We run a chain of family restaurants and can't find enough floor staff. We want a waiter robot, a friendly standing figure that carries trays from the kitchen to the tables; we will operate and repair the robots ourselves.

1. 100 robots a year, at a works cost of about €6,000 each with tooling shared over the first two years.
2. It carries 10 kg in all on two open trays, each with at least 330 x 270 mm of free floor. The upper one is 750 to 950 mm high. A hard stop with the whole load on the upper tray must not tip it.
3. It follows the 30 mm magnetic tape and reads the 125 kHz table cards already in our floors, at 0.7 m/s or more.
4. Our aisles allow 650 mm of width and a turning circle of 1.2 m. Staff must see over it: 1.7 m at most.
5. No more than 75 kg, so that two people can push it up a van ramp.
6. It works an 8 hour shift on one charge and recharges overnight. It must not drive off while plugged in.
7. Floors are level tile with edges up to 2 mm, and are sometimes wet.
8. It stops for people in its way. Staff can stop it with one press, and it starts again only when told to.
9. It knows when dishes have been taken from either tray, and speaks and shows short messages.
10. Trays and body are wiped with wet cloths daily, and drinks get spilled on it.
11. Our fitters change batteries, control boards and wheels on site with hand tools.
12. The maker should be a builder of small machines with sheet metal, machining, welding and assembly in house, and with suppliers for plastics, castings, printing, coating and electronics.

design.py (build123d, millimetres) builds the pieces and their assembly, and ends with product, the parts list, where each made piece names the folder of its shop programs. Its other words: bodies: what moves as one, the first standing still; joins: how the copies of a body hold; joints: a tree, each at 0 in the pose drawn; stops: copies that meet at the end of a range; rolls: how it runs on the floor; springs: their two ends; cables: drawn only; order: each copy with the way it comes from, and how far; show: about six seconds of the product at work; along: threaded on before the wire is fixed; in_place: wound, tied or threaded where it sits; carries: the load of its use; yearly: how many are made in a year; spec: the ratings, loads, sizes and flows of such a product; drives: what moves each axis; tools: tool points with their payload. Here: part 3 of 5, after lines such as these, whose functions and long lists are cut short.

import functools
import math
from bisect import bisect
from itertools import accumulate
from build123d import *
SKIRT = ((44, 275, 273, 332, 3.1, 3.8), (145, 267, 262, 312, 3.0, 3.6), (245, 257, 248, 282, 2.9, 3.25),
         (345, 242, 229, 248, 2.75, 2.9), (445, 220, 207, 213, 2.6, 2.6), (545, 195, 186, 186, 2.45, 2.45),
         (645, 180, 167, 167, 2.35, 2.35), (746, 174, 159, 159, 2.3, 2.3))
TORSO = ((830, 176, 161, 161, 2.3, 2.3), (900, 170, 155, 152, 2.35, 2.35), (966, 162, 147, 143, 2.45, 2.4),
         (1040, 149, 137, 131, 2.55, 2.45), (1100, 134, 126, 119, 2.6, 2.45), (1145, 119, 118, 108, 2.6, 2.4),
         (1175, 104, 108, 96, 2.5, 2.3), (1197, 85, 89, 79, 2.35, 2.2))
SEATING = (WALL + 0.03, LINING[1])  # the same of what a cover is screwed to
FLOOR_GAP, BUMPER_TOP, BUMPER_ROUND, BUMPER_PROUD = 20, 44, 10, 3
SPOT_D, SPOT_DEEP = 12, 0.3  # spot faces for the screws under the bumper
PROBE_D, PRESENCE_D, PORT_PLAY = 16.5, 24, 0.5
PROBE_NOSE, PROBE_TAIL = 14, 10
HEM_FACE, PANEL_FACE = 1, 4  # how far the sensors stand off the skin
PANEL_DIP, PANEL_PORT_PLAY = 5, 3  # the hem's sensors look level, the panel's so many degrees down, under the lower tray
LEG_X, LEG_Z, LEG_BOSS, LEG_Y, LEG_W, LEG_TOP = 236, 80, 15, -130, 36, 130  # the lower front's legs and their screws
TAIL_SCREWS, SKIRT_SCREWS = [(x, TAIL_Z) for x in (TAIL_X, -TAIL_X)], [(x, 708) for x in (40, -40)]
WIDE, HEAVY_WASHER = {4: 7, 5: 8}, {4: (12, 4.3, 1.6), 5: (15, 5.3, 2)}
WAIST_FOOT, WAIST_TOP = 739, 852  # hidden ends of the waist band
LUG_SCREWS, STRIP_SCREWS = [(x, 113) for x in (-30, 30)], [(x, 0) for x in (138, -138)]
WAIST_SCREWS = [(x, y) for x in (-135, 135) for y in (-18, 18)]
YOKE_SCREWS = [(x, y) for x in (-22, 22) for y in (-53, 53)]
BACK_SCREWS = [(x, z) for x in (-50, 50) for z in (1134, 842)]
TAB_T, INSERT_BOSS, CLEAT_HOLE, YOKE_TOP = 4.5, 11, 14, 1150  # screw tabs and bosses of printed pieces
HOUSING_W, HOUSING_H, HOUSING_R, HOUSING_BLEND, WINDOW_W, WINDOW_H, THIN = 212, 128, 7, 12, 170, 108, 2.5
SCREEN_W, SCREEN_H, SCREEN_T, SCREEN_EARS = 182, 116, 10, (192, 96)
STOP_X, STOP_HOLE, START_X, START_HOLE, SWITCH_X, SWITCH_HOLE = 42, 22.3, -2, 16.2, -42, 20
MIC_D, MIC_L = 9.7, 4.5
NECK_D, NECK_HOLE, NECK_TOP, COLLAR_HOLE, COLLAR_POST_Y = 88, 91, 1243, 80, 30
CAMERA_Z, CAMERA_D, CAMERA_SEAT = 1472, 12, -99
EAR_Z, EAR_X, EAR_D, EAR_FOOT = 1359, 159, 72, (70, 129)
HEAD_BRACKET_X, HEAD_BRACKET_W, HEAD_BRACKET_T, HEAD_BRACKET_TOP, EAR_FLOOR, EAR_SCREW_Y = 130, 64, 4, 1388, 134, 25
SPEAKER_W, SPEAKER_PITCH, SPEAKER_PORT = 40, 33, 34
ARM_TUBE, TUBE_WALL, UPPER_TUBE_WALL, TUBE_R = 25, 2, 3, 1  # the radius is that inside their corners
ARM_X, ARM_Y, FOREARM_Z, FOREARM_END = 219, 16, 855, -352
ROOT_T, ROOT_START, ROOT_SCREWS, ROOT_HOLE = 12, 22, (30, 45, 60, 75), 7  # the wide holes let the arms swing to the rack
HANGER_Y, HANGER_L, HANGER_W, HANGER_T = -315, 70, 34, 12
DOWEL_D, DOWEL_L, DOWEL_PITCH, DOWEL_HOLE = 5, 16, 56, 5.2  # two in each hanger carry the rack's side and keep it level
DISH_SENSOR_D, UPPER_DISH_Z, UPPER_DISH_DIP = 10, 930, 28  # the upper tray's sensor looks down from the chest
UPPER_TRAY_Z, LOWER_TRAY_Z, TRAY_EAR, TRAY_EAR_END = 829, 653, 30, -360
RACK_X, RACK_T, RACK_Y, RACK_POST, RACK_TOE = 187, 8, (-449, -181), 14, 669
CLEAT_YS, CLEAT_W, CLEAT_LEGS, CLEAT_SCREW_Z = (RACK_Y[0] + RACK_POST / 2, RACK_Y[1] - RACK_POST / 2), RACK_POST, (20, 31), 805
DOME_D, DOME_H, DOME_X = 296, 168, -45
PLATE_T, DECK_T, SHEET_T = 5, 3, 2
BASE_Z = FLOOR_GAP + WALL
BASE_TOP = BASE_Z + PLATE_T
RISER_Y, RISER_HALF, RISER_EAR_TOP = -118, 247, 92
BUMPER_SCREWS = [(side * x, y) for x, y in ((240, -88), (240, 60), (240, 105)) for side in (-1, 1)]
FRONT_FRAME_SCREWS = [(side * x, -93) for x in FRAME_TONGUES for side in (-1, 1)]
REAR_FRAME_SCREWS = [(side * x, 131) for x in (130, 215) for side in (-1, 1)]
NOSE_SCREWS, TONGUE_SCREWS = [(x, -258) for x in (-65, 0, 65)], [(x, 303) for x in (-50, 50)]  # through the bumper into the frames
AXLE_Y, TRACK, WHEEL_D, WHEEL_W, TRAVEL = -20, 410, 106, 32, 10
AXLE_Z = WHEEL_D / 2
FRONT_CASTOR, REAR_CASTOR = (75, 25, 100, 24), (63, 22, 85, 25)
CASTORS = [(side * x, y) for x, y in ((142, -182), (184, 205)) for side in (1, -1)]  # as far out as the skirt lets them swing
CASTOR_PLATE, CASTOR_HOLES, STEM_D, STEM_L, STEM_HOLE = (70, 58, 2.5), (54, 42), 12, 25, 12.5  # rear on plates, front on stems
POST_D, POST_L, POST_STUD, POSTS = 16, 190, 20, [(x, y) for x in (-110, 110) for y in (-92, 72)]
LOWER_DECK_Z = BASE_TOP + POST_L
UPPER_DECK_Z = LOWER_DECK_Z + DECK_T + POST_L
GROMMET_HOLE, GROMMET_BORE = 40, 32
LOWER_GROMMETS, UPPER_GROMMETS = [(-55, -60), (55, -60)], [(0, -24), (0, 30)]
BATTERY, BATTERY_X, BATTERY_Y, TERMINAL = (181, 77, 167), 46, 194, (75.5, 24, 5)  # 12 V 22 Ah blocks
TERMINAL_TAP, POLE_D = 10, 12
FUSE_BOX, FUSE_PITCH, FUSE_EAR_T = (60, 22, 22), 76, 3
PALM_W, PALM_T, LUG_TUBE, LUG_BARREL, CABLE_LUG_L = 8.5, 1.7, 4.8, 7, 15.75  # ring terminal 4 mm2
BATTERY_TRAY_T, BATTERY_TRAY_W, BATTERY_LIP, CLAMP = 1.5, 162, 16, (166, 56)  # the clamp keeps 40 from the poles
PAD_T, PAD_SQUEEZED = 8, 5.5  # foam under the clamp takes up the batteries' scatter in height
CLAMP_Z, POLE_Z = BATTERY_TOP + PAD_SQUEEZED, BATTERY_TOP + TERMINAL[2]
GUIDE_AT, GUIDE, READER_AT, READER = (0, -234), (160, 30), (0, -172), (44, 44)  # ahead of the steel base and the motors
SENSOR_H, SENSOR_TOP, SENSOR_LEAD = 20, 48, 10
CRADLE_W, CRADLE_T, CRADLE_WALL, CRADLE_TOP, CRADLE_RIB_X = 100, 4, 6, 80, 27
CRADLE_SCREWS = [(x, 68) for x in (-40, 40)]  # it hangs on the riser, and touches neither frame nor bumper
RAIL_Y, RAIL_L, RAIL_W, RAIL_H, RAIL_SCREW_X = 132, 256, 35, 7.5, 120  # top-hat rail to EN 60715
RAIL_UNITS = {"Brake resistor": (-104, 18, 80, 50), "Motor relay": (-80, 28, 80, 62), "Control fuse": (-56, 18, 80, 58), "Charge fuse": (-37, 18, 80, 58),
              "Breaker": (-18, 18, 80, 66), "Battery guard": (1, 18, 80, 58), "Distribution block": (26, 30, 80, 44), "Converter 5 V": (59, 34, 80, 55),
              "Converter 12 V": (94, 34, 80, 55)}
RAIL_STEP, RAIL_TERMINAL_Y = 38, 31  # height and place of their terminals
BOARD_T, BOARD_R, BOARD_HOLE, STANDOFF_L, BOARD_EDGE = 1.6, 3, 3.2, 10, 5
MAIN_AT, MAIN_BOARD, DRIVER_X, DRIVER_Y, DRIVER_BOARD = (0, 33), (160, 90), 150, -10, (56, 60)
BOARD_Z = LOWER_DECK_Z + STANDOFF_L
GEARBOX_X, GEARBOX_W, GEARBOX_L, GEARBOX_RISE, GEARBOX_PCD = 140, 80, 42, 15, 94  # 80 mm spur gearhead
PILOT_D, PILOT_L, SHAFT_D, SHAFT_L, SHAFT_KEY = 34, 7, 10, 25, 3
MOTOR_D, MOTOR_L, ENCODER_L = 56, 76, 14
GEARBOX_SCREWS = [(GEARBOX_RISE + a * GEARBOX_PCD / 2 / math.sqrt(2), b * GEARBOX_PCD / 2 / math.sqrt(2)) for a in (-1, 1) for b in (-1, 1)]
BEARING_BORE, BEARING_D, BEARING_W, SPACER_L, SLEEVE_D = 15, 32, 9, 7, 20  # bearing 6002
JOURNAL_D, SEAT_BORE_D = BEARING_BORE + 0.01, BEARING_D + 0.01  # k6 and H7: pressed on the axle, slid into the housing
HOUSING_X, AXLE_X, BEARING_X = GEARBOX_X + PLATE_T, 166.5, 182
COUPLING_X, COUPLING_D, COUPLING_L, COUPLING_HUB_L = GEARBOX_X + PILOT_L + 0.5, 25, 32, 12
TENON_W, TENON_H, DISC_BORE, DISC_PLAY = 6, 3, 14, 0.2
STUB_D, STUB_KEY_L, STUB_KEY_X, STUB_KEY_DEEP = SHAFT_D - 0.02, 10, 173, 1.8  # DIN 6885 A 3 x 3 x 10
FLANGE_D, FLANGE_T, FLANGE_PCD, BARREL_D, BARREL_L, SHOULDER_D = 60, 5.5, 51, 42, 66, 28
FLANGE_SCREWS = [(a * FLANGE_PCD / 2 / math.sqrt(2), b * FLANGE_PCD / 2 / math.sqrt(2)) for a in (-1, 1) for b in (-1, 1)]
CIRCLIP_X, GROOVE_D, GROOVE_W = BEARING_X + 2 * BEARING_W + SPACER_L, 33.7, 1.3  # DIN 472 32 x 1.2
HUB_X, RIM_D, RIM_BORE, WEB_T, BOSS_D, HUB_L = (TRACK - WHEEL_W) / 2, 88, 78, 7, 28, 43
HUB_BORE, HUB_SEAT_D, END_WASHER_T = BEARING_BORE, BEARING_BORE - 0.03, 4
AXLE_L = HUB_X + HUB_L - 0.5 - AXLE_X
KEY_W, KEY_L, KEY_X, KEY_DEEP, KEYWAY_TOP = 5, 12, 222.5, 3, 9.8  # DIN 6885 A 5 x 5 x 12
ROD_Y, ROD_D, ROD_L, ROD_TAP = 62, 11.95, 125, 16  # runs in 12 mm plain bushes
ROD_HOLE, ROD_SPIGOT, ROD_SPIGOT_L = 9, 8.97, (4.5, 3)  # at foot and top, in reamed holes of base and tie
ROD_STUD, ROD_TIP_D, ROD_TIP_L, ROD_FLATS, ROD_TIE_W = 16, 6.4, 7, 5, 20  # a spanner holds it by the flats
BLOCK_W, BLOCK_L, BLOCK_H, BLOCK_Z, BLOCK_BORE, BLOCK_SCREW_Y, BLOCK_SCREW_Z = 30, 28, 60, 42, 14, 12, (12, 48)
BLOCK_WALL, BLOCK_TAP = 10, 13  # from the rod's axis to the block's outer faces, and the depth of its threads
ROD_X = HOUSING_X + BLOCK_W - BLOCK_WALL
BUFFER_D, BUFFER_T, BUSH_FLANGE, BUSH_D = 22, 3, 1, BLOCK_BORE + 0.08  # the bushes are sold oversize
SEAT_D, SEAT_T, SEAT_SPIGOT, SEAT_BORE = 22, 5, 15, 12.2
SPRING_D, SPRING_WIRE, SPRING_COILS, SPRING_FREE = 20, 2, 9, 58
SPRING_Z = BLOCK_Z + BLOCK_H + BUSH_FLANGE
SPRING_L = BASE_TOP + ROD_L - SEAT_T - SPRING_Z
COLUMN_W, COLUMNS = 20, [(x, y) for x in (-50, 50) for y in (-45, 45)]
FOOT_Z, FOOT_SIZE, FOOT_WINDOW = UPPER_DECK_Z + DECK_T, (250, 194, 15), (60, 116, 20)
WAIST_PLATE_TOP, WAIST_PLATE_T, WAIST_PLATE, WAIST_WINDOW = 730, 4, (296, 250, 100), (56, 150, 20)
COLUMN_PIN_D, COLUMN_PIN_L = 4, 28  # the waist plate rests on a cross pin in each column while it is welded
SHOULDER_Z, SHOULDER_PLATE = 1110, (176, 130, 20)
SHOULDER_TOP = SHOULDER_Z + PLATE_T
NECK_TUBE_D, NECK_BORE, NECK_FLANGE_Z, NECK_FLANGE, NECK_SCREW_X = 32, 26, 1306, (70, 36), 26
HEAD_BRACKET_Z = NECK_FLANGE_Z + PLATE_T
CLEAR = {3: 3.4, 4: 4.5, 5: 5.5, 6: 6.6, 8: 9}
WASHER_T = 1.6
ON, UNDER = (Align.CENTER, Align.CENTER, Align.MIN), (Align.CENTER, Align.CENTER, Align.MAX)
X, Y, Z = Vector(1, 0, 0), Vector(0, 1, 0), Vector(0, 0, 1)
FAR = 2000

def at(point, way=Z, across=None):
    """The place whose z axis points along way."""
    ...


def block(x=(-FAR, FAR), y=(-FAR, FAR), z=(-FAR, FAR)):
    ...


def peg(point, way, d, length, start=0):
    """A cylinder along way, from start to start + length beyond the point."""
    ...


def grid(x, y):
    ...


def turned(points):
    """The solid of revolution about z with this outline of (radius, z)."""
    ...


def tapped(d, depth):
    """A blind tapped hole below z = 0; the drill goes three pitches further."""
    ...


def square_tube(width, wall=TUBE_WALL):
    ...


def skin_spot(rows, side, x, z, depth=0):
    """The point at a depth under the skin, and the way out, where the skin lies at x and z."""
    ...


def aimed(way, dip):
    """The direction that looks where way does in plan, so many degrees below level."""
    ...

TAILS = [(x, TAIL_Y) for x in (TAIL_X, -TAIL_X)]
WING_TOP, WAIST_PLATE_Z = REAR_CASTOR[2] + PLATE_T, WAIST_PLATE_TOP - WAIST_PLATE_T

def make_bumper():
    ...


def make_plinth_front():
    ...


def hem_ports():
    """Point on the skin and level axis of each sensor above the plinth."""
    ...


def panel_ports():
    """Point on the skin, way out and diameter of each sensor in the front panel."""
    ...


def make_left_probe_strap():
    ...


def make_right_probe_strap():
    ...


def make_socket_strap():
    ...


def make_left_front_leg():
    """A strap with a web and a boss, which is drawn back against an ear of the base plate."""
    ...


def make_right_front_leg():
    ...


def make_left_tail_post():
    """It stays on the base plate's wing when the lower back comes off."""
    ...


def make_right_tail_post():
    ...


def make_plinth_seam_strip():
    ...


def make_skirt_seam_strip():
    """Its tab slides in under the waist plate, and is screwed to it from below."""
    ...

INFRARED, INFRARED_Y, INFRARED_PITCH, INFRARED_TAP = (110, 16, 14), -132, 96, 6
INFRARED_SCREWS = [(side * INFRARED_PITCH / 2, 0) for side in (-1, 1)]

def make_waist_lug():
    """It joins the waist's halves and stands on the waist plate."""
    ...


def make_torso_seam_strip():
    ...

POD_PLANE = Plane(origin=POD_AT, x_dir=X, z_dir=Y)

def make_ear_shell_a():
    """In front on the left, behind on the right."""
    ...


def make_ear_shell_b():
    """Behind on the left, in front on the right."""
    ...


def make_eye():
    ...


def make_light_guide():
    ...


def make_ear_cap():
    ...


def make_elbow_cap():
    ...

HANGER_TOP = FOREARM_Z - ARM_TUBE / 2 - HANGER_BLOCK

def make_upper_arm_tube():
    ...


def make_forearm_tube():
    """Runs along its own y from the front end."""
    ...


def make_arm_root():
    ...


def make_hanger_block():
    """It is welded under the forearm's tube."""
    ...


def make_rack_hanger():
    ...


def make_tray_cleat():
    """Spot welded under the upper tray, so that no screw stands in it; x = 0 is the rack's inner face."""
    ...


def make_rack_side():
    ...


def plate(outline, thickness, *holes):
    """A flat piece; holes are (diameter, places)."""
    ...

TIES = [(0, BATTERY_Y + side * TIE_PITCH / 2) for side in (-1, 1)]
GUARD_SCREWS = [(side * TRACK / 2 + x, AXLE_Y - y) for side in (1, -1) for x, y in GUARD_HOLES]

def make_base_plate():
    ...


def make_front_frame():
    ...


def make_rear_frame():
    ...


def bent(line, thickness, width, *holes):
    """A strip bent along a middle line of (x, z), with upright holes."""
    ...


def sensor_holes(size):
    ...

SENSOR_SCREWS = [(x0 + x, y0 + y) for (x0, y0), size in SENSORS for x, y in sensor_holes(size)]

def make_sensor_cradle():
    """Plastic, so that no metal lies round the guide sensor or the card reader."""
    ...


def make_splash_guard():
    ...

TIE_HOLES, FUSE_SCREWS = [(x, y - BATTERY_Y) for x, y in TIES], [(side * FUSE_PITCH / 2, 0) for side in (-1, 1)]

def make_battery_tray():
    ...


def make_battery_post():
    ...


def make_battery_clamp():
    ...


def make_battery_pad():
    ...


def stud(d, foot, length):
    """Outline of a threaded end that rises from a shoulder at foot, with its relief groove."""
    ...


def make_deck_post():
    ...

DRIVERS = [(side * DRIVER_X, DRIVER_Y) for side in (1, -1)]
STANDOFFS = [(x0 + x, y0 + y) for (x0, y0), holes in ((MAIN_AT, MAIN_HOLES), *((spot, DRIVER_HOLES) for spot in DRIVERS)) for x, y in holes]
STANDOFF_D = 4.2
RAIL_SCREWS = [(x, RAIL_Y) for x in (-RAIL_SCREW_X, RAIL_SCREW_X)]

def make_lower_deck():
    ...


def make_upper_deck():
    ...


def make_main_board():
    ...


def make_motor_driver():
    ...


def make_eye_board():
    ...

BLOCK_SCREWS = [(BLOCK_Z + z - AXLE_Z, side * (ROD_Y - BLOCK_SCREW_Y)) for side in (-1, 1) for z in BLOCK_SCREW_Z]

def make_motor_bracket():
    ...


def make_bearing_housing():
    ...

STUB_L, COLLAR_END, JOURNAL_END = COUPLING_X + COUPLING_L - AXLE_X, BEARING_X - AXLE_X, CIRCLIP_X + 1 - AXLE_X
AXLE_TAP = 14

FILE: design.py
# Key seats: place along the axle, length, width, and height of the floor over the axis
KEY_SEATS = ((STUB_KEY_X - AXLE_X, STUB_KEY_L, SHAFT_KEY, SHAFT_D / 2 - STUB_KEY_DEEP), (KEY_X - AXLE_X, KEY_L, KEY_W, BEARING_BORE / 2 - KEY_DEEP))


def make_axle():
    """A stub for the coupling, a collar, the journal of both bearings, and the wheel's seat."""
    stub, collar, journal, seat = STUB_D / 2, SLEEVE_D / 2, JOURNAL_D / 2, HUB_SEAT_D / 2
    with BuildPart() as axle:
        add(turned([(0, 0), (stub - 0.5, 0), (stub, 0.5), (stub, STUB_L), (collar, STUB_L), (collar, COLLAR_END), (journal, COLLAR_END),
                    (journal, JOURNAL_END), (seat, JOURNAL_END + 1), (seat, AXLE_L - 1), (seat - 1, AXLE_L), (0, AXLE_L)]))
        add(at((0, 0, AXLE_L)) * tapped(6, AXLE_TAP), mode=Mode.SUBTRACT)
        for z, length, width, floor in KEY_SEATS:
            with BuildSketch(Plane.YZ.offset(floor)), Locations((0, z)):
                SlotOverall(length, width, rotation=90)
            extrude(amount=width, mode=Mode.SUBTRACT)
    return axle.part


SPACER_BORE = BEARING_BORE + 0.25


def make_spacer_ring():
    outer, inner = SLEEVE_D / 2, SPACER_BORE / 2
    return turned([(inner, 0), (outer, 0), (outer, SPACER_L - 0.3), (outer - 0.3, SPACER_L), (inner, SPACER_L)])


WEB_FOOT = WHEEL_W - WEB_T


def make_wheel_hub():
    rim, dish, boss, bore = RIM_D / 2, RIM_BORE / 2, BOSS_D / 2, HUB_BORE / 2
    with BuildPart() as hub:
        add(turned([(dish + 0.5, 0), (rim, 0), (rim, WHEEL_W), (boss, WHEEL_W), (boss, HUB_L - 0.5), (boss - 0.5, HUB_L), (bore, HUB_L),
                    (bore, WEB_FOOT + 0.5), (bore + 0.5, WEB_FOOT), (dish, WEB_FOOT), (dish, 0.5)]))
        add(block(x=(0, KEYWAY_TOP), y=(-KEY_W / 2, KEY_W / 2)), mode=Mode.SUBTRACT)
    return hub.part


def make_tyre():
    with BuildPart() as tyre:
        with BuildSketch(Plane.XZ):
            with Locations((RIM_D / 2, 0)):
                section = Rectangle((WHEEL_D - RIM_D) / 2, WHEEL_W, align=Align.MIN)
            fillet(section.vertices().group_by(Axis.X)[-1], 5)
        revolve(axis=Axis.Z)
    return tyre.part


def ring(outer, inner, thickness):
    with BuildPart() as part:
        with BuildSketch():
            Circle(outer / 2)
            Circle(inner / 2, mode=Mode.SUBTRACT)
        extrude(amount=thickness)
    return part.part


def make_end_washer():
    return ring(BOSS_D - 4, CLEAR[6], END_WASHER_T)


BLOCK_FACE, BLOCK_MIDDLE = BLOCK_WALL - BLOCK_W, (BLOCK_WALL - BLOCK_W / 2, BLOCK_WALL - BLOCK_L / 2)


def make_slide_block():
    """Upright, about its rod; the screws lie toward -y and come from -x. One block of each pair stands on its head."""
    with BuildPart() as part:
        with Locations(BLOCK_MIDDLE):
            Box(BLOCK_W, BLOCK_L, BLOCK_H, align=ON)
        Hole(BLOCK_BORE / 2)
        chamfer(part.edges().filter_by(GeomType.CIRCLE), 0.5)
        add([at((BLOCK_FACE, -BLOCK_SCREW_Y, z), -X) * tapped(5, BLOCK_TAP) for z in BLOCK_SCREW_Z], mode=Mode.SUBTRACT)
    return part.part


def make_guide_rod():
    """It stands on its lower shoulder, at z = 0. A spigot locates each end."""
    r, spigot, tip, (foot, top) = ROD_D / 2, ROD_SPIGOT / 2, ROD_TIP_D / 2, ROD_SPIGOT_L
    end = ROD_L + ROD_STUD
    with BuildPart() as rod:
        add(turned([(0, -foot), (spigot - 0.3, -foot), (spigot, 0.3 - foot), (spigot, 0), (r, 0), (r, ROD_L - 0.3), (r - 0.3, ROD_L), (spigot, ROD_L),
                    (spigot, ROD_L + top), *stud(8, ROD_L + top, ROD_STUD - top)[:4], (tip, end), (tip, end + ROD_TIP_L), (0, end + ROD_TIP_L)]))
        add(at((0, 0, -foot), -Z) * tapped(6, ROD_TAP), mode=Mode.SUBTRACT)
        add([block(y=(side * ROD_FLATS / 2, side * FAR), z=(end + 1, FAR)) for side in (-1, 1)], mode=Mode.SUBTRACT)
    return rod.part


def rod_tie_outline():
    with BuildSketch() as outline:
        SlotCenterToCenter(2 * ROD_Y, ROD_TIE_W, rotation=90)
    return outline.sketch


ROD_TIE_HOLES = [(0, -ROD_Y), (0, ROD_Y)]


def make_rod_tie():
    """It keeps the tops of a wheel's two rods as far apart as their feet."""
    return plate(rod_tie_outline(), PLATE_T, (ROD_HOLE, ROD_TIE_HOLES))


def make_buffer_ring():
    return ring(BUFFER_D, SEAT_BORE, BUFFER_T)


def make_wheel_spring():
    return ring(SPRING_D, SPRING_D - 2 * SPRING_WIRE, SPRING_L)


SPIGOT_L = SPRING_L - TRAVEL


def make_spring_seat():
    """Its spigot guides the spring and ends the wheel's upward travel."""
    flange, spigot, bore = SEAT_D / 2, SEAT_SPIGOT / 2, SEAT_BORE / 2
    return turned([(bore, -SPIGOT_L), (spigot - 0.5, -SPIGOT_L), (spigot, 0.5 - SPIGOT_L), (spigot, 0), (flange, 0), (flange, SEAT_T), (bore, SEAT_T)])


# ======== Mast ========

COLUMN_L, COLUMN_PIN_Z = SHOULDER_Z - FOOT_Z - PLATE_T, WAIST_PLATE_Z - COLUMN_PIN_D / 2 - FOOT_Z - PLATE_T
ROOT_HOLES = [(side * x, ARM_Y) for side in (1, -1) for x in ROOT_SCREWS]
COLLAR_SCREWS = [(0, -COLLAR_POST_Y), (0, COLLAR_POST_Y)]
NECK_SCREWS = [(-NECK_SCREW_X, 0), (NECK_SCREW_X, 0)]
WAIST_TAPS = WAIST_SCREWS + LUG_SCREWS + STRIP_SCREWS


def make_mast_foot():
    with BuildPart() as foot:
        with BuildSketch():
            with Locations((0, (POSTS[0][1] + POSTS[1][1]) / 2)):
                RectangleRounded(*FOOT_SIZE)
            with Locations((0, (UPPER_GROMMETS[0][1] + UPPER_GROMMETS[1][1]) / 2)):
                RectangleRounded(*FOOT_WINDOW, mode=Mode.SUBTRACT)
            with Locations(*POSTS, *COLUMNS):  # the holes under the columns are vents
                Circle(CLEAR[8] / 2, mode=Mode.SUBTRACT)
        extrude(amount=PLATE_T)
    return foot.part


def make_mast_column():
    with BuildPart() as column:
        extrude(square_tube(COLUMN_W), amount=COLUMN_L)
        add(peg((0, 0, COLUMN_PIN_Z), Y, COLUMN_PIN_D, COLUMN_W, -COLUMN_W / 2), mode=Mode.SUBTRACT)
    return column.part


def waist_outline():
    with BuildSketch() as outline:
        RectangleRounded(*WAIST_PLATE)
        RectangleRounded(*WAIST_WINDOW, mode=Mode.SUBTRACT)
        with Locations(*COLUMNS):
            RectangleRounded(COLUMN_W + 0.3, COLUMN_W + 0.3, TUBE_R + TUBE_WALL, mode=Mode.SUBTRACT)
    return outline.sketch


def make_waist_plate():
    return plate(waist_outline(), WAIST_PLATE_T, (4, WAIST_TAPS))


def shoulder_outline():
    with BuildSketch() as outline:
        RectangleRounded(*SHOULDER_PLATE)
        Circle(NECK_BORE / 2, mode=Mode.SUBTRACT)
        with Locations(*ROOT_HOLES):
            Circle(ROOT_HOLE / 2, mode=Mode.SUBTRACT)
    return outline.sketch


def make_shoulder_plate():
    return plate(shoulder_outline(), PLATE_T, (4, YOKE_SCREWS + COLLAR_SCREWS))


def make_neck_tube():
    return ring(NECK_TUBE_D, NECK_TUBE_D - 2 * TUBE_WALL, NECK_FLANGE_Z - SHOULDER_TOP)


def neck_flange_outline():
    length, width = NECK_FLANGE
    with BuildSketch() as outline:
        SlotOverall(length, width + 4)
        Circle(NECK_BORE / 2, mode=Mode.SUBTRACT)
    return outline.sketch


def make_neck_flange():
    return plate(neck_flange_outline(), PLATE_T, (5, NECK_SCREWS))

HEAD_LEG, EAR_HEIGHT = HEAD_BRACKET_X - HEAD_BRACKET_T / 2, EAR_Z - HEAD_BRACKET_Z
HEAD_LINE = [(side * HEAD_LEG, z) for side in (-1, 1) for z in (HEAD_BRACKET_T / 2, HEAD_BRACKET_TOP - HEAD_BRACKET_Z)[::side]]
EAR_TAPS = {4: [(-EAR_SCREW_Y, 0), (EAR_SCREW_Y, 0)], 3: grid(SPEAKER_PITCH, SPEAKER_PITCH)}


def make_head_bracket():
    with BuildPart() as bracket:
        add(bent(HEAD_LINE, HEAD_BRACKET_T, HEAD_BRACKET_W, (CLEAR[5], NECK_SCREWS), (NECK_BORE, [(0, 0)])))
        for d, places in ((SPEAKER_PORT, [(0, 0)]), *EAR_TAPS.items()):
            add([peg((0, y, EAR_HEIGHT + z), X, d, 300, -150) for y, z in places], mode=Mode.SUBTRACT)
    return bracket.part


# ======== Bought parts ========

def hex_socket(across, top, deep):
    with BuildPart() as socket:
        with BuildSketch(Plane.XY.offset(top)):
            RegularPolygon(across / 2, 6, major_radius=False)
        extrude(amount=-deep)
    return socket.part


def make_screw(standard):
    """A screw by its name, such as ISO4762 M5x12; its head bears on z = 0."""
    kind, size = standard.split()
    d, length = (float(v) for v in size.lstrip("M").split("x"))
    r, cap = d / 2, {3: 5.5, 4: 7, 5: 8.5, 6: 10, 8: 13}.get(d, 0) / 2
    shank = [(0, -length), (r - 0.12 * d, -length), (r, 0.12 * d - length)]
    if kind == "TAPPING":
        shank = [(0, -length), (0.1 * d, -length), (r, 0.8 * d - length)]
    head, key = {"ISO4762": ([(r, 0), (cap, 0), (cap, 0.9 * d), (cap - 0.08 * d, d), (0, d)], 0.8),
                 "ISO7380": ([(r, 0), (0.9 * d, 0), (0.9 * d, 0.08 * d), (0.7 * d, 0.38 * d), (0.39 * d, 0.55 * d), (0, 0.55 * d)], 0.6),
                 "ISO10642": ([(r, -0.62 * d), (1.12 * d, 0), (0, 0)], 0.6),
                 "TAPPING": ([(r, 0), (0.95 * d, 0), (0.95 * d, 0.45 * d), (0.62 * d, 0.75 * d), (0, 0.75 * d)], 0.6)}[kind]
    with BuildPart() as screw:
        add(turned(shank + head))
        add(hex_socket(key * d, head[-1][1], 0.4 * d), mode=Mode.SUBTRACT)
    return screw.part


def make_nut(d):
    across, high, collar = {4: (7, 3.2, 5), 6: (10, 5.2, 7), 8: (13, 6.8, 9.2), 12: (18, 10.8, 14.4), 16: (18, 2, 0)}[d]
    with BuildPart() as nut:
        with BuildSketch():
            RegularPolygon(across / 2, 6, major_radius=False)
        extrude(amount=high)
        if collar:
            Cylinder(0.47 * across, collar, align=ON)
        Hole(d / 2)
    return nut.part


def make_insert(d, length):
    return turned([(d / 2, 0), (d / 2 + 0.5, 0), (d / 2 + 0.5, -length), (d / 2, -length)])


def make_standoff():
    return ring(STANDOFF_D, 3, STANDOFF_L)


def make_grommet():
    bore, hole, lip = GROMMET_BORE / 2, GROMMET_HOLE / 2, GROMMET_HOLE / 2 + 4
    return turned([(bore, -2.2), (lip, -2.2), (lip, 0), (hole, 0), (hole, DECK_T), (lip, DECK_T), (lip, DECK_T + 2.2), (bore, DECK_T + 2.2)])


def make_bearing_inner():
    return ring(20.4, BEARING_BORE, BEARING_W)


def make_bearing_outer():
    return turned([(10.3, 0.3), (13.3, 0.3), (13.3, 0), (BEARING_D / 2, 0), (BEARING_D / 2, BEARING_W), (13.3, BEARING_W),
                   (13.3, BEARING_W - 0.3), (10.3, BEARING_W - 0.3)])


def make_circlip():
    with BuildPart() as clip:
        with BuildSketch():
            Circle(GROOVE_D / 2)
            with Locations((0, -0.6)):
                Circle(GROOVE_D / 2 - 2.6, mode=Mode.SUBTRACT)
            with Locations((-5.8, -12.8), (5.8, -12.8)):
                Circle(2.6)
                Circle(1.25, mode=Mode.SUBTRACT)
            Rectangle(6, GROOVE_D, align=(Align.CENTER, Align.MAX), mode=Mode.SUBTRACT)
        extrude(amount=1.2)
    return clip.part


def make_key(length, width):
    with BuildPart() as key:
        with BuildSketch():
            SlotOverall(length, width)
        extrude(amount=width)
        chamfer(key.edges().filter_by(Plane.XY), 0.06 * width)
    return key.part


def make_dowel(d, length):
    r, lead = d / 2, d / 10
    return turned([(0, 0), (r - lead, 0), (r, lead), (r, length - lead), (r - lead, length), (0, length)])


def make_coupling_hub(tenon):
    """Its keyway lies toward x; tenon is the angle of the tongue on its inner face."""
    with BuildPart() as hub:
        Cylinder(COUPLING_D / 2, COUPLING_HUB_L + TENON_H, align=ON)
        with Locations(Rot(0, 0, tenon) * Pos(0, 0, COUPLING_HUB_L)), GridLocations(0, TENON_W + COUPLING_D, 1, 2):
            Box(COUPLING_D, COUPLING_D, TENON_H, align=ON, mode=Mode.SUBTRACT)
        Hole(SHAFT_D / 2)
        add(block(x=(0, SHAFT_D / 2 + 1.4), y=(-SHAFT_KEY / 2, SHAFT_KEY / 2)), mode=Mode.SUBTRACT)
    return hub.part


def make_coupling_disc():
    """The slots in its two faces lie square to each other."""
    thick = COUPLING_L - 2 * (COUPLING_HUB_L + DISC_PLAY)
    with BuildPart() as disc:
        Cylinder(COUPLING_D / 2, thick)
        Hole(DISC_BORE / 2)
        with Locations(at((0, 0, -thick / 2), Z, Y), at((0, 0, thick / 2), -Z, X)):
            Box(COUPLING_D, TENON_W, TENON_H, align=ON, mode=Mode.SUBTRACT)
    return disc.part


def make_bush():
    return turned([(6, -14), (6.5, -14), (BUSH_D / 2, -13.2), (BUSH_D / 2, 0), (10, 0), (10, BUSH_FLANGE), (6, BUSH_FLANGE)])


MOTOR_LEAD, ENCODER_LEAD = -GEARBOX_L - 45, -GEARBOX_L - MOTOR_L - ENCODER_L / 2  # where the leads leave its top


def make_gearmotor():
    with BuildPart() as case:
        with BuildSketch():
            with Locations((GEARBOX_RISE, 0)):
                RectangleRounded(GEARBOX_W, GEARBOX_W, 6)
        extrude(amount=-GEARBOX_L)
        Cylinder(PILOT_D / 2, PILOT_L, align=ON)
        with Locations((GEARBOX_RISE, 0, -GEARBOX_L)):
            Cylinder(MOTOR_D / 2, MOTOR_L, align=UNDER)
            Cylinder(MOTOR_D / 2 - 4, MOTOR_L + ENCODER_L, align=UNDER)
        Cylinder(6.05, 40, mode=Mode.SUBTRACT)
        with Locations(*GEARBOX_SCREWS):
            Cylinder(5 / 2, 12, align=UNDER, mode=Mode.SUBTRACT)  # M5
    return case.part


def make_gearmotor_shaft():
    r = SHAFT_D / 2 - 0.01
    with BuildPart() as shaft:
        add(turned([(0, -19.9), (6, -19.9), (6, PILOT_L + 0.5), (r, PILOT_L + 0.5), (r, SHAFT_L - 0.5), (r - 0.5, SHAFT_L), (0, SHAFT_L)]))
        with BuildSketch(Plane.YZ.offset(r - 1.8)):
            with Locations((0, SHAFT_L - 8.5)):
                SlotOverall(13, SHAFT_KEY, rotation=90)
        extrude(amount=SHAFT_KEY)
    return shaft.part


CASTOR_CROWN = -10


def castor_axle(castor):
    d, _, height, trail = castor
    return Vector(0, trail, d / 2 - height)


def castor_race(top):
    """The upper ball race and the king pin."""
    return turned([(0, top), (20, top), (20, -6), (4.5, -6), (4.5, CASTOR_CROWN - 2.7), (7, CASTOR_CROWN - 2.7), (5, CASTOR_CROWN - 5), (0, CASTOR_CROWN - 5)])


def make_castor_plate():
    length, width, thick = CASTOR_PLATE
    with BuildPart() as top:
        with BuildSketch():
            RectangleRounded(length, width, 6)
            with Locations(*grid(*CASTOR_HOLES)):
                Circle(CLEAR[6] / 2, mode=Mode.SUBTRACT)
        extrude(amount=-thick)
        add(castor_race(-thick))
    return top.part


def make_castor_stem():
    """A spanner holds it by the hexagon under its stem."""
    with BuildPart() as top:
        with BuildSketch():
            RegularPolygon(12, 6, major_radius=False)
        extrude(amount=-4)
        Cylinder(STEM_D / 2, STEM_L, align=ON)
        add(castor_race(-4))
    return top.part


def make_castor_fork(castor):
    inside, axle = castor[1] + 5, castor_axle(castor)
    with BuildPart() as fork:
        with BuildSketch(Plane.YZ):
            Polygon((-21, CASTOR_CROWN), (-21, CASTOR_CROWN - 8), (axle.Y - 7, axle.Z - 8), (axle.Y + 9, axle.Z - 8), (axle.Y + 9, axle.Z + 8),
                    (21, CASTOR_CROWN), align=None)
        extrude(amount=inside / 2 + 2.5, both=True)
        add(block(x=(-inside / 2, inside / 2), z=(-FAR, CASTOR_CROWN - 2.5)), mode=Mode.SUBTRACT)
        add([peg((0, 0, CASTOR_CROWN), Z, 42, 3.9), peg(axle, X, 6, inside + 12, -inside / 2 - 6)])
        add(peg((0, 0, 0), -Z, 9.2, 20), mode=Mode.SUBTRACT)
    return fork.part


def make_castor_wheel(castor):
    (d, width, *_), axle = castor, castor_axle(castor)
    with BuildPart() as wheel:
        add(peg(axle, X, d, width, -width / 2))
        fillet(wheel.edges().filter_by(GeomType.CIRCLE), width / 4)
        add(peg(axle, X, 16, width + 4.6, -width / 2 - 2.3))
        add(peg(axle, X, 6.2, 60, -30), mode=Mode.SUBTRACT)
    return wheel.part


def cased(size, radius=2):
    with BuildPart() as case:
        with BuildSketch():
            RectangleRounded(size[0], size[1], radius)
        extrude(amount=size[2])
    return case.part


POLES = [(x, TERMINAL[1], BATTERY[2] + TERMINAL[2]) for x in (-TERMINAL[0], TERMINAL[0])]


def make_battery():
    with BuildPart() as battery:
        add(cased(BATTERY, 3))
        with Locations(*POLES):
            Cylinder(POLE_D / 2, TERMINAL[2], align=UNDER)
            Cylinder(5 / 2, TERMINAL_TAP, align=UNDER, mode=Mode.SUBTRACT)  # M5
    return battery.part


def make_battery_fuse():
    """A covered holder for a MIDI fuse to ISO 8820-5; a lead enters at each end."""
    with BuildPart() as holder:
        add(cased(FUSE_BOX, 3))
        with BuildSketch():
            SlotCenterToCenter(FUSE_PITCH, 12)
            with Locations(*FUSE_SCREWS):
                Circle(CLEAR[4] / 2, mode=Mode.SUBTRACT)
        extrude(amount=FUSE_EAR_T)
    return holder.part


def make_terminal_boot():
    """It is pushed down over the pole, and hoods screw and lug; z = 0 is the pole's top."""
    foot, cup = 0.5 - TERMINAL[2], POLE_D - 0.2
    with BuildPart() as boot:
        with BuildSketch(Plane.XY.offset(foot)):
            Circle(cup / 2 + 2)
            Rectangle(CABLE_LUG_L + 5, 12.5, align=(Align.MIN, Align.CENTER))
        extrude(amount=10 - foot)
        fillet(boot.faces().sort_by(Axis.Z)[-1].edges(), 1.5)
        add([peg((0, 0, foot), Z, cup, 8 - foot), block(x=(0, FAR), y=(-4.5, 4.5), z=(foot, LUG_TUBE + 1))], mode=Mode.SUBTRACT)
    return boot.part


def make_cable_lug():
    """Its lead leaves along x."""
    width, mouth, axis = PALM_W, CABLE_LUG_L - LUG_BARREL, (0, LUG_TUBE / 2)
    with BuildPart() as lug:
        with BuildSketch():
            Circle(width / 2)
            with Locations((width / 4, 0)):
                Rectangle(width / 2 + 0.2, width)
            Circle(5.3 / 2, mode=Mode.SUBTRACT)
        extrude(amount=PALM_T)
        with BuildSketch(Plane.YZ.offset(width / 2)), Locations((0, PALM_T / 2)):
            RectangleRounded(width, PALM_T, 0.2 * PALM_T)
        with BuildSketch(Plane.YZ.offset(mouth)), Locations(axis):
            RectangleRounded(LUG_TUBE, LUG_TUBE, LUG_TUBE / 2 - 0.02)
        loft()
        add(peg((mouth, *axis), X, LUG_TUBE, LUG_BARREL))
        add(peg((mouth, *axis), X, 3.1, LUG_BARREL), mode=Mode.SUBTRACT)
        with Locations((mouth + 1.3, 0, LUG_TUBE)):
            Cylinder(0.8, LUG_TUBE, mode=Mode.SUBTRACT)  # to see that the wire is home
    return lug.part


def floor_sensor(size):
    with BuildPart() as sensor:
        add(cased((*size, SENSOR_H)))
        with Locations(*[(x, y, SENSOR_H) for x, y in sensor_holes(size)]):
            Cylinder(4 / 2, 9, align=UNDER, mode=Mode.SUBTRACT)  # M4
    return sensor.part


def make_guide_sensor():
    return floor_sensor(GUIDE)


def make_card_reader():
    return floor_sensor(READER)


def make_infrared_bar():
    with BuildPart() as bar:
        add(cased(INFRARED))
        with Locations(*INFRARED_SCREWS):
            Cylinder(3 / 2, INFRARED_TAP, align=ON, mode=Mode.SUBTRACT)  # M3
    return bar.part


def make_probe(d):
    """Its face lies on z = 0; it goes in from behind as far as its flange."""
    r = d / 2
    return turned([(0, -0.8), (r - 2.5, -0.8), (r - 2, 0), (r - 0.5, 0), (r, -0.5), (r, -PROBE_NOSE), (r + 2, -PROBE_NOSE), (r + 2, -PROBE_NOSE - 2),
                   (r - 1, -PROBE_NOSE - 2), (r - 1, -PROBE_NOSE - PROBE_TAIL), (0, -PROBE_NOSE - PROBE_TAIL)])


def make_rail():
    crown, foot = RAIL_W / 2, 13.5
    with BuildPart() as rail:
        with BuildSketch(Plane.YZ):
            Polygon((0, 0), (foot, 0), (foot, RAIL_H - 1), (crown, RAIL_H - 1), (crown, RAIL_H), (foot - 1, RAIL_H), (foot - 1, 1), (0, 1), align=None)
            mirror(about=Plane.YZ)
        extrude(amount=RAIL_L / 2, both=True)
        with GridLocations(2 * RAIL_SCREW_X, 0, 2, 1):
            Hole(CLEAR[4] / 2)
    return rail.part


def make_rail_unit(name):
    """A modular housing that clips over the rail's flanges; z = 0 is the deck."""
    _, width, length, height = RAIL_UNITS[name]
    with BuildPart() as unit:
        with BuildSketch(Plane.YZ):
            Polygon((0, RAIL_H), (RAIL_W / 2, RAIL_H), (RAIL_W / 2, RAIL_H - 1), (RAIL_W / 2 - 0.7, RAIL_H - 1), (RAIL_W / 2 + 1, 3), (length / 2, 3),
                    (length / 2, RAIL_STEP), (22.5, RAIL_STEP), (22.5, height), (0, height), align=None)
            mirror(about=Plane.YZ)
        extrude(amount=width / 2, both=True)
    return unit.part


def make_screen():
    """z = 0 is the housing's face."""
    with BuildPart() as screen:
        with BuildSketch(Plane.XY.offset(-THIN)):
            RectangleRounded(SCREEN_W, SCREEN_H, 2)
        extrude(amount=-SCREEN_T)
        with BuildSketch(Plane.XY.offset(-THIN)):
            RectangleRounded(WINDOW_W - 0.8, WINDOW_H - 0.8, 1.5)
        extrude(amount=THIN - 1)
        with BuildSketch(Plane.XY.offset(-THIN - SCREEN_T)):
            with Locations(*grid(SCREEN_EARS[0] - 4, SCREEN_EARS[1])):
                RectangleRounded(13, 10, 2)
            with Locations(*grid(*SCREEN_EARS)):
                Circle(1.6, mode=Mode.SUBTRACT)
        extrude(amount=2)
    return screen.part


def make_camera():
    with BuildPart() as camera:
        Cylinder(CAMERA_D / 2, 12.5, align=ON)
        Box(20, 18, 5, align=UNDER)
    return camera.part


def make_microphone():
    with BuildPart() as capsule:
        Cylinder(MIC_D / 2, MIC_L, align=ON)
    return capsule.part


def make_speaker():
    """Its flange's face lies on z = 0, with the basket and magnet behind."""
    with BuildPart() as speaker:
        with BuildSketch():
            RectangleRounded(SPEAKER_W, SPEAKER_W, 3.5)
            with Locations(*EAR_TAPS[3]):
                Circle(1.6, mode=Mode.SUBTRACT)
        extrude(amount=-2)
        add(turned([(0, -2), (18, -2), (15, -10), (15, -20), (0, -20)]))
        add(turned([(0, 0), (16.5, 0), (5, -6), (0, -4.5)]), mode=Mode.SUBTRACT)
    return speaker.part


STOP_DEEP, START_DEEP, START_STROKE, SWITCH_DEEP, SOCKET_DEEP = 47, 33, 2.5, 22, 12


def make_stop_body():
    with BuildPart() as body:
        add(turned([(0, -13), (11, -13), (11, 0), (14.75, 0), (14.75, 10), (13.75, 11), (9.15, 11), (9.15, 5), (0, 5)]))
    return body.part


def make_stop_head():
    with BuildPart() as head:
        with Locations((0, 0, 20)):
            Cylinder(20, 19, align=ON)
        fillet(head.edges().group_by(Axis.Z)[-1], 9)
        with Locations((0, 0, 10)):
            Cylinder(9, 10, align=ON)
    return head.part


def make_stop_nut():
    return turned([(11, -2), (14.5, -2), (14.5, -8), (11, -8)])


def make_stop_contacts():
    with BuildPart() as contacts:
        with Locations((0, 0, -13)):
            Box(29.5, 29.5, 6, align=UNDER)
            Box(20, 38, STOP_DEEP - 13, align=UNDER)
    return contacts.part


def make_start_body():
    with BuildPart() as body:
        add(turned([(0, -26), (7, -26), (7, -15), (8, -15), (8, 0), (9, 0), (9, 1.2), (8.2, 2), (6.1, 2), (6.1, -3.1), (0, -3.1)]))
        with Locations((0, 0, -26)), GridLocations(4, 0, 3, 1):
            Box(0.5, 2.8, START_DEEP - 26, align=UNDER)
    return body.part


def make_start_button():
    return turned([(0, -0.5), (6, -0.5), (6, 2), (5.7, 2.3), (0, 2.3)])


def make_start_nut():
    with BuildPart() as nut:
        with BuildSketch(Plane.XY.offset(-2)):
            RegularPolygon(9, 6, major_radius=False)
            Circle(8, mode=Mode.SUBTRACT)
        extrude(amount=-3)
    return nut.part


def make_power_switch():
    with BuildPart() as switch:
        add(turned([(0, -14), (9, -14), (9.9, -8), (10.5, -2), (9.9, -2), (9.9, 0), (11.5, 0), (11.5, 1.2), (10.5, 2), (8.3, 2), (7.5, 4), (0, 4.5)]))
        with Locations((0, -3.5, -14), (0, 3.5, -14)):
            Box(4.8, 0.8, SWITCH_DEEP - 14, align=UNDER)
    return switch.part


def make_charge_socket():
    """z = 0 is the panel's back. The batteries' voltage stands on its contacts, so they are sunk in the insulator."""
    with BuildPart() as socket:
        add(turned([(0, -SOCKET_DEEP), (5, -SOCKET_DEEP), (8, -7.5), (8, -2.5), (9.5, -2.5), (9.5, 0), (8, 0), (8, 11.5), (6.6, 11.5), (6.6, 1), (6, 1), (6, 10), (0, 10)]))
        with Locations((0, 0, 2)), PolarLocations(3.5, 3, 90):
            Cylinder(1.1, 8, align=ON, mode=Mode.SUBTRACT)
    return socket.part


def make_dish_cover():
    r = DOME_D / 2
    with BuildPart() as dome:
        with BuildSketch(Plane.XZ):
            with BuildLine():
                for radius in (r, r - 2):
                    CenterArc((0, DOME_H - r), radius, 0, 90)
                    Line((radius, 0), (radius, DOME_H - r))
                Line((r, 0), (r - 2, 0))
                Line((0, DOME_H), (0, DOME_H - 2))
            make_face()
        revolve(axis=Axis.Z)
    return dome.part


# ======== Where the copies go ========

SIDES, HOME = (1, -1), Location()  # the left side first
HALF_TURNS = [Rot(0, 0, 0), Rot(0, 0, 180)]
DRIVES = [Pos(0, AXLE_Y) * turn for turn in HALF_TURNS]
ARMS = [Pos(0, ARM_Y) * turn * Pos(0, -ARM_Y) for turn in HALF_TURNS]
SLIDES = [drive * Pos(ROD_X, y) for drive in DRIVES for y in (-ROD_Y, ROD_Y)]
BLOCKS = [slide * stand for slide, stand in zip(SLIDES, [Pos(0, 0, BLOCK_Z + BLOCK_H) * Rot(180, 0, 0), Pos(0, 0, BLOCK_Z)] * 2)]
ROD_FEET = [slide * Pos(0, 0, BASE_TOP) for slide in SLIDES]
HANGERS = [Pos(side * (RACK_X + RACK_T), HANGER_Y, HANGER_TOP - HANGER_T) * turn for side, turn in zip(SIDES, HALF_TURNS)]
CLEATS = [Pos(side * RACK_X, y, UPPER_TRAY_Z) * turn for side, turn in zip(SIDES, HALF_TURNS) for y in CLEAT_YS]
FRONT_TOPS, REAR_TOPS = [Pos(x, y, FRONT_CASTOR[2]) for x, y in CASTORS[:2]], [Pos(x, y, REAR_CASTOR[2]) for x, y in CASTORS[2:]]
BATTERIES = [Pos(side * BATTERY_X, BATTERY_Y, BASE_TOP + BATTERY_TRAY_T) * Rot(0, 0, -90 * side) for side in SIDES]  # poles outward
POLE_X = BATTERY_X + TERMINAL[1]
LUGS = [*[Pos(side * POLE_X, BATTERY_Y - TERMINAL[0], POLE_Z) * turn for side, turn in zip(SIDES, HALF_TURNS[::-1])],
        *[Pos(side * POLE_X, BATTERY_Y + TERMINAL[0], POLE_Z) * Rot(0, 0, -90) for side in SIDES]]
FUSE_PLACE = Pos(0, BATTERY_Y, CLAMP_Z + PLATE_T)
LEG_SEATS = [at((side * LEG_X, RISER_Y, LEG_Z), Y) for side in SIDES]
COVER_SEATS = [at(*skin_spot(SKIRT, 1, *spot)) for spot in TAIL_SCREWS + SKIRT_SCREWS]
BACK_SEATS = [at(*skin_spot(TORSO, 1, *spot)) for spot in BACK_SCREWS]
ON_WASHER = {d: Pos(0, 0, thickness) for d, (_, _, thickness) in HEAVY_WASHER.items()}
SPEAKERS = [at((side * (HEAD_BRACKET_X - HEAD_BRACKET_T), 0, EAR_Z), X * side, Y) for side in SIDES]
HEM_PROBES = [(point + way * HEM_FACE, way) for point, way in hem_ports()]
*PANEL_PROBES, PRESENCE = [(point + aimed(way, PANEL_DIP) * PANEL_FACE, aimed(way, PANEL_DIP)) for point, way, _ in panel_ports()]
STOP_PLACE, START_PLACE, SWITCH_PLACE = (Location(POD_PLANE) * Pos(x, 0) for x in (STOP_X, START_X, SWITCH_X))
UPPER_BACK_SCREWS, LOWER_BACK_SCREWS = ([(x, z) for x, z in BACK_SCREWS if (z > WAIST_TOP) == upper] for upper in (True, False))
INSERT_DEPTH = SEATING[0]  # the inserts end just under the cover


def on_axles(*places):
    """Places on both wheel axles, from their distances to the robot's middle."""
    return [drive * at((x, 0, AXLE_Z), X, Z) for drive in DRIVES for x in places]


def level(points, z, way=Z):
    return [at((x, y, z), way) for x, y in points]


if __name__ == "__main__":
    screw = functools.cache(make_screw)
    gearmotor, gearmotor_shaft, motor_bracket, housing = make_gearmotor(), make_gearmotor_shaft(), make_motor_bracket(), make_bearing_housing()
    axle, inner_ring, outer_ring, spacer_ring, circlip = make_axle(), make_bearing_inner(), make_bearing_outer(), make_spacer_ring(), make_circlip()
    key, hub, tyre, end_washer, slide_block, bush = make_key(KEY_L, KEY_W), make_wheel_hub(), make_tyre(), make_end_washer(), make_slide_block(), make_bush()
    rod, buffer, spring, seat, guard = make_guide_rod(), make_buffer_ring(), make_wheel_spring(), make_spring_seat(), make_splash_guard()
    stub_key, motor_hub, axle_hub, disc = make_key(STUB_KEY_L, SHAFT_KEY), make_coupling_hub(90), make_coupling_hub(0), make_coupling_disc()
    rod_tie, castor_plate, castor_fork, castor_wheel = make_rod_tie(), make_castor_plate(), make_castor_fork(REAR_CASTOR), make_castor_wheel(REAR_CASTOR)
    stem, front_fork, front_wheel, lock_nut_12 = make_castor_stem(), make_castor_fork(FRONT_CASTOR), make_castor_wheel(FRONT_CASTOR), make_nut(12)
    spacer, rack_dowel, column_pin = ring(10, 5.3, PLATE_T), make_dowel(DOWEL_D, DOWEL_L), make_dowel(COLUMN_PIN_D, COLUMN_PIN_L)
    battery, post, standoff, grommet, driver = make_battery(), make_deck_post(), make_standoff(), make_grommet(), make_motor_driver()
    battery_post, lock_nut_8, washer_8 = make_battery_post(), make_nut(8), ring(16, 8.4, WASHER_T)
    insert_4, insert_5, probe, column = make_insert(4, 8), make_insert(5, 9.5), make_probe(PROBE_D - 0.2), make_mast_column()
    lock_nut_4, lock_nut_6, cable_lug, boot = make_nut(4), make_nut(6), make_cable_lug(), make_terminal_boot()
    washer_6, heavy_4, heavy_5 = ring(12, 6.4, WASHER_T), ring(*HEAVY_WASHER[4]), ring(*HEAVY_WASHER[5])
    skirt_strip, torso_strip, ear_cap, elbow_cap = make_skirt_seam_strip(), make_torso_seam_strip(), make_ear_cap(), make_elbow_cap()
    plinth_strip, waist_lug, ear_a, ear_b = make_plinth_seam_strip(), make_waist_lug(), make_ear_shell_a(), make_ear_shell_b()
    arm_root, upper_tube, forearm_tube, hanger_block = make_arm_root(), make_upper_arm_tube(), make_forearm_tube(), make_hanger_block()
    cleat, hanger, rack_side, dish_sensor = make_tray_cleat(), make_rack_hanger(), make_rack_side(), make_probe(DISH_SENSOR_D)
    eye, light_guide, eye_board, speaker = make_eye(), make_light_guide(), make_eye_board(), make_speaker()

    assembly = Compound(children=[
        Pos(0, 0, BASE_Z) * make_base_plate(),  # Base plate-1
        Pos(0, 0, BASE_TOP) * make_front_frame(),  # Front frame-1
        Pos(0, 0, BASE_TOP) * make_rear_frame(),  # Rear frame-1
        *[p * screw("ISO7380 M6x16") for p in level(FRONT_FRAME_SCREWS + REAR_FRAME_SCREWS, BASE_Z, -Z)],  # Frame screw
        HOME * make_bumper(),  # Bumper-1
        *[p * screw("ISO7380 M5x8") for p in level(BUMPER_SCREWS, FLOOR_GAP + SPOT_DEEP, -Z)],  # Bumper screw
        *[p * spacer for p in level(NOSE_SCREWS, BASE_Z)],  # Nose spacer
        *[p * screw("ISO7380 M5x16") for p in level(NOSE_SCREWS, FLOOR_GAP + SPOT_DEEP, -Z)],  # Nose screw
        *[p * screw("ISO7380 M5x16") for p in level(TONGUE_SCREWS, FLOOR_GAP + SPOT_DEEP, -Z)],  # Tongue screw
        *[p * rod for p in ROD_FEET],  # Guide rod
        *[p * at((0, 0, -PLATE_T), -Z) * washer_6 for p in ROD_FEET],  # Rod washer
        *[p * at((0, 0, -PLATE_T - WASHER_T), -Z) * screw("ISO7380 M6x16") for p in ROD_FEET],  # Rod screw
        *[p * buffer for p in ROD_FEET],  # Buffer ring
        *[p * Pos(0, 0, SPRING_Z) * spring for p in SLIDES],  # Wheel spring
        *[p * Pos(0, 0, ROD_L - SEAT_T) * seat for p in ROD_FEET],  # Spring seat
        *[p * Pos(ROD_X, 0, BASE_TOP + ROD_L) * rod_tie for p in DRIVES],  # Rod tie
        *[p * Pos(0, 0, ROD_L + PLATE_T) * lock_nut_8 for p in ROD_FEET],  # Rod nut
        *[p * motor_bracket for p in on_axles(GEARBOX_X)],  # Motor bracket
        *[p * gearmotor for p in on_axles(GEARBOX_X)],  # Gearmotor
        *[p * gearmotor_shaft for p in on_axles(GEARBOX_X)],  # Gearmotor shaft
        *[p * Pos(*hole) * screw("ISO4762 M5x12") for p in on_axles(HOUSING_X) for hole in GEARBOX_SCREWS],  # Gearbox screw
        *[p * motor_hub for p in on_axles(COUPLING_X)],  # Coupling motor hub
        *[p * disc for p in on_axles(COUPLING_X + COUPLING_L / 2)],  # Coupling disc
        *[p * Rot(180, 0, 0) * axle_hub for p in on_axles(COUPLING_X + COUPLING_L)],  # Coupling axle hub
        *[p * at((SHAFT_D / 2 - STUB_KEY_DEEP, 0, 0), X, Z) * stub_key for p in on_axles(STUB_KEY_X)],  # Coupling key
        *[p * axle for p in on_axles(AXLE_X)],  # Axle
        *[p * housing for p in on_axles(HOUSING_X)],  # Bearing housing
        *[p * Pos(*hole) * screw("ISO4762 M4x10") for p in on_axles(HOUSING_X + FLANGE_T) for hole in FLANGE_SCREWS],  # Housing screw
        *[p * inner_ring for p in on_axles(BEARING_X, CIRCLIP_X - BEARING_W)],  # Bearing inner ring
        *[p * outer_ring for p in on_axles(BEARING_X, CIRCLIP_X - BEARING_W)],  # Bearing outer ring
        *[p * spacer_ring for p in on_axles(BEARING_X + BEARING_W, CIRCLIP_X)],  # Spacer ring
        *[p * circlip for p in on_axles(CIRCLIP_X)],  # Circlip
        *[p * at((BEARING_BORE / 2 - KEY_DEEP, 0, 0), X, Z) * key for p in on_axles(KEY_X)],  # Key
        *[p * hub for p in on_axles(HUB_X)],  # Wheel hub
        *[p * tyre for p in on_axles(HUB_X)],  # Tyre
        *[p * end_washer for p in on_axles(HUB_X + HUB_L)],  # End washer
        *[p * screw("ISO4762 M6x16") for p in on_axles(HUB_X + HUB_L + END_WASHER_T)],  # Axle screw
        *[p * slide_block for p in BLOCKS],  # Slide block
        *[p * at((0, 0, z), way) * bush for p in SLIDES for z, way in ((BLOCK_Z, -Z), (BLOCK_Z + BLOCK_H, Z))],  # Bush
        *[p * at((*hole, 0), -Z) * screw("ISO4762 M5x16") for p in on_axles(GEARBOX_X) for hole in BLOCK_SCREWS],  # Block screw
        *[Pos(side * TRACK / 2, AXLE_Y, BASE_TOP) * Rot(0, 0, -90) * guard for side in SIDES],  # Splash guard
        *[p * screw("ISO4762 M4x6") for p in level(GUARD_SCREWS, BASE_TOP + SHEET_T)],  # Guard screw
        *[p * stem for p in FRONT_TOPS],  # Front castor stem
        *[p * front_fork for p in FRONT_TOPS],  # Front castor fork
        *[p * front_wheel for p in FRONT_TOPS],  # Front castor wheel
        *[p * Pos(0, 0, PLATE_T) * lock_nut_12 for p in FRONT_TOPS],  # Front castor nut
        *[p * castor_plate for p in REAR_TOPS],  # Castor plate
        *[p * castor_fork for p in REAR_TOPS],  # Castor fork
        *[p * castor_wheel for p in REAR_TOPS],  # Castor wheel
        *[p * q * screw("ISO7380 M6x16") for p in REAR_TOPS for q in level(grid(*CASTOR_HOLES), PLATE_T)],  # Castor screw
        *[p * q * lock_nut_6 for p in REAR_TOPS for q in level(grid(*CASTOR_HOLES), -CASTOR_PLATE[2], -Z)],  # Castor nut
        HOME * make_sensor_cradle(),  # Sensor cradle-1
        Pos(*GUIDE_AT, SENSOR_TOP - SENSOR_H) * make_guide_sensor(),  # Guide sensor-1
        Pos(*READER_AT, SENSOR_TOP - SENSOR_H) * make_card_reader(),  # Card reader-1
        *[p * screw("ISO4762 M4x10") for p in level(SENSOR_SCREWS, SENSOR_TOP + CRADLE_T)],  # Sensor screw

        *[at((x, RISER_Y - CRADLE_WALL, z), -Y) * screw("ISO7380 M5x12") for x, z in CRADLE_SCREWS],  # Cradle screw
        Pos(0, BATTERY_Y, BASE_TOP) * Rot(0, 0, 90) * make_battery_tray(),  # Battery tray-1
        *[p * battery for p in BATTERIES],  # Battery
        Pos(0, BATTERY_Y, CLAMP_Z) * make_battery_clamp(),  # Battery clamp-1
        Pos(0, BATTERY_Y, CLAMP_Z - PAD_T) * make_battery_pad(),  # Battery pad-1
        FUSE_PLACE * make_battery_fuse(),  # Battery fuse-1
        *[FUSE_PLACE * p * screw("ISO4762 M4x8") for p in level(FUSE_SCREWS, FUSE_EAR_T)],  # Fuse screw
        *[p * cable_lug for p in LUGS],  # Cable lug
        *[p * Pos(0, 0, PALM_T) * screw("ISO4762 M5x8") for p in LUGS],  # Terminal screw
        *[p * boot for p in LUGS],  # Terminal boot
        *[p * battery_post for p in level(TIES, BASE_TOP + BATTERY_TRAY_T)],  # Battery post
        *[p * screw("ISO7380 M6x16") for p in level(TIES, BASE_Z, -Z) + level(TIES, CLAMP_Z + PLATE_T)],  # Clamp screw
        *[p * post for z in (BASE_TOP, LOWER_DECK_Z + DECK_T) for p in level(POSTS, z)],  # Deck post
        *[p * screw("ISO7380 M8x20") for p in level(POSTS, BASE_Z, -Z)],  # Post screw
        Pos(0, 0, LOWER_DECK_Z) * make_lower_deck(),  # Lower deck-1
        Pos(0, 0, UPPER_DECK_Z) * make_upper_deck(),  # Upper deck-1
        *[p * grommet for p in level(LOWER_GROMMETS, LOWER_DECK_Z) + level(UPPER_GROMMETS, UPPER_DECK_Z)],  # Grommet
        *[p * standoff for p in level(STANDOFFS, LOWER_DECK_Z)],  # Standoff
        Pos(*MAIN_AT, BOARD_Z) * make_main_board(),  # Main board-1
        *[p * driver for p in level(DRIVERS, BOARD_Z)],  # Motor driver
        *[p * screw("ISO4762 M3x6") for p in level(STANDOFFS, BOARD_Z + BOARD_T)],  # Board screw
        Pos(0, RAIL_Y, FOOT_Z) * make_rail(),  # Rail-1
        *[p * screw("ISO4762 M4x10") for p in level(RAIL_SCREWS, FOOT_Z + 1)],  # Rail screw
        *[p * lock_nut_4 for p in level(RAIL_SCREWS, UPPER_DECK_Z, -Z)],  # Rail nut
        Pos(RAIL_UNITS["Brake resistor"][0], RAIL_Y, FOOT_Z) * make_rail_unit("Brake resistor"),  # Brake resistor-1
        Pos(RAIL_UNITS["Battery guard"][0], RAIL_Y, FOOT_Z) * make_rail_unit("Battery guard"),  # Battery guard-1
        Pos(RAIL_UNITS["Charge fuse"][0], RAIL_Y, FOOT_Z) * make_rail_unit("Charge fuse"),  # Charge fuse-1
        Pos(RAIL_UNITS["Control fuse"][0], RAIL_Y, FOOT_Z) * make_rail_unit("Control fuse"),  # Control fuse-1
        Pos(RAIL_UNITS["Breaker"][0], RAIL_Y, FOOT_Z) * make_rail_unit("Breaker"),  # Breaker-1
        Pos(RAIL_UNITS["Distribution block"][0], RAIL_Y, FOOT_Z) * make_rail_unit("Distribution block"),  # Distribution block-1
        Pos(RAIL_UNITS["Motor relay"][0], RAIL_Y, FOOT_Z) * make_rail_unit("Motor relay"),  # Motor relay-1
        Pos(RAIL_UNITS["Converter 5 V"][0], RAIL_Y, FOOT_Z) * make_rail_unit("Converter 5 V"),  # Converter 5 V-1
        Pos(RAIL_UNITS["Converter 12 V"][0], RAIL_Y, FOOT_Z) * make_rail_unit("Converter 12 V"),  # Converter 12 V-1
        Pos(0, 0, FOOT_Z) * make_mast_foot(),  # Mast foot-1
        *[p * column for p in level(COLUMNS, FOOT_Z + PLATE_T)],  # Mast column
        *[at((x, y - COLUMN_PIN_L / 2, WAIST_PLATE_Z - COLUMN_PIN_D / 2), Y) * column_pin for x, y in COLUMNS],  # Column pin
        Pos(0, 0, WAIST_PLATE_TOP - WAIST_PLATE_T) * make_waist_plate(),  # Waist plate-1
        Pos(0, 0, SHOULDER_Z) * make_shoulder_plate(),  # Shoulder plate-1
        Pos(0, 0, SHOULDER_TOP) * make_neck_tube(),  # Neck tube-1
        Pos(0, 0, NECK_FLANGE_Z) * make_neck_flange(),  # Neck flange-1
        *[p * washer_8 for p in level(POSTS, FOOT_Z + PLATE_T)],  # Mast washer
        *[p * lock_nut_8 for p in level(POSTS, FOOT_Z + PLATE_T + WASHER_T)],  # Mast nut
        HOME * make_left_probe_strap(),  # Left probe strap-1
        HOME * make_right_probe_strap(),  # Right probe strap-1
        HOME * make_socket_strap(),  # Socket strap-1
        HOME * make_left_front_leg(),  # Left front leg-1
        HOME * make_right_front_leg(),  # Right front leg-1
        HOME * make_left_tail_post(),  # Left tail post-1
        HOME * make_right_tail_post(),  # Right tail post-1
        *[p * insert_5 for p in LEG_SEATS],  # Leg insert
        *[p * Pos(0, 0, PLATE_T) * heavy_5 for p in LEG_SEATS],  # Leg washer
        *[p * Pos(0, 0, PLATE_T) * ON_WASHER[5] * screw("ISO7380 M5x16") for p in LEG_SEATS],  # Leg screw
        *[p * heavy_5 for p in level(TAILS, WING_TOP + TAB_T)],  # Tail washer
        *[p * ON_WASHER[5] * screw("ISO7380 M5x12") for p in level(TAILS, WING_TOP + TAB_T)],  # Tail screw
        HOME * make_plinth_front(),  # Plinth front-1
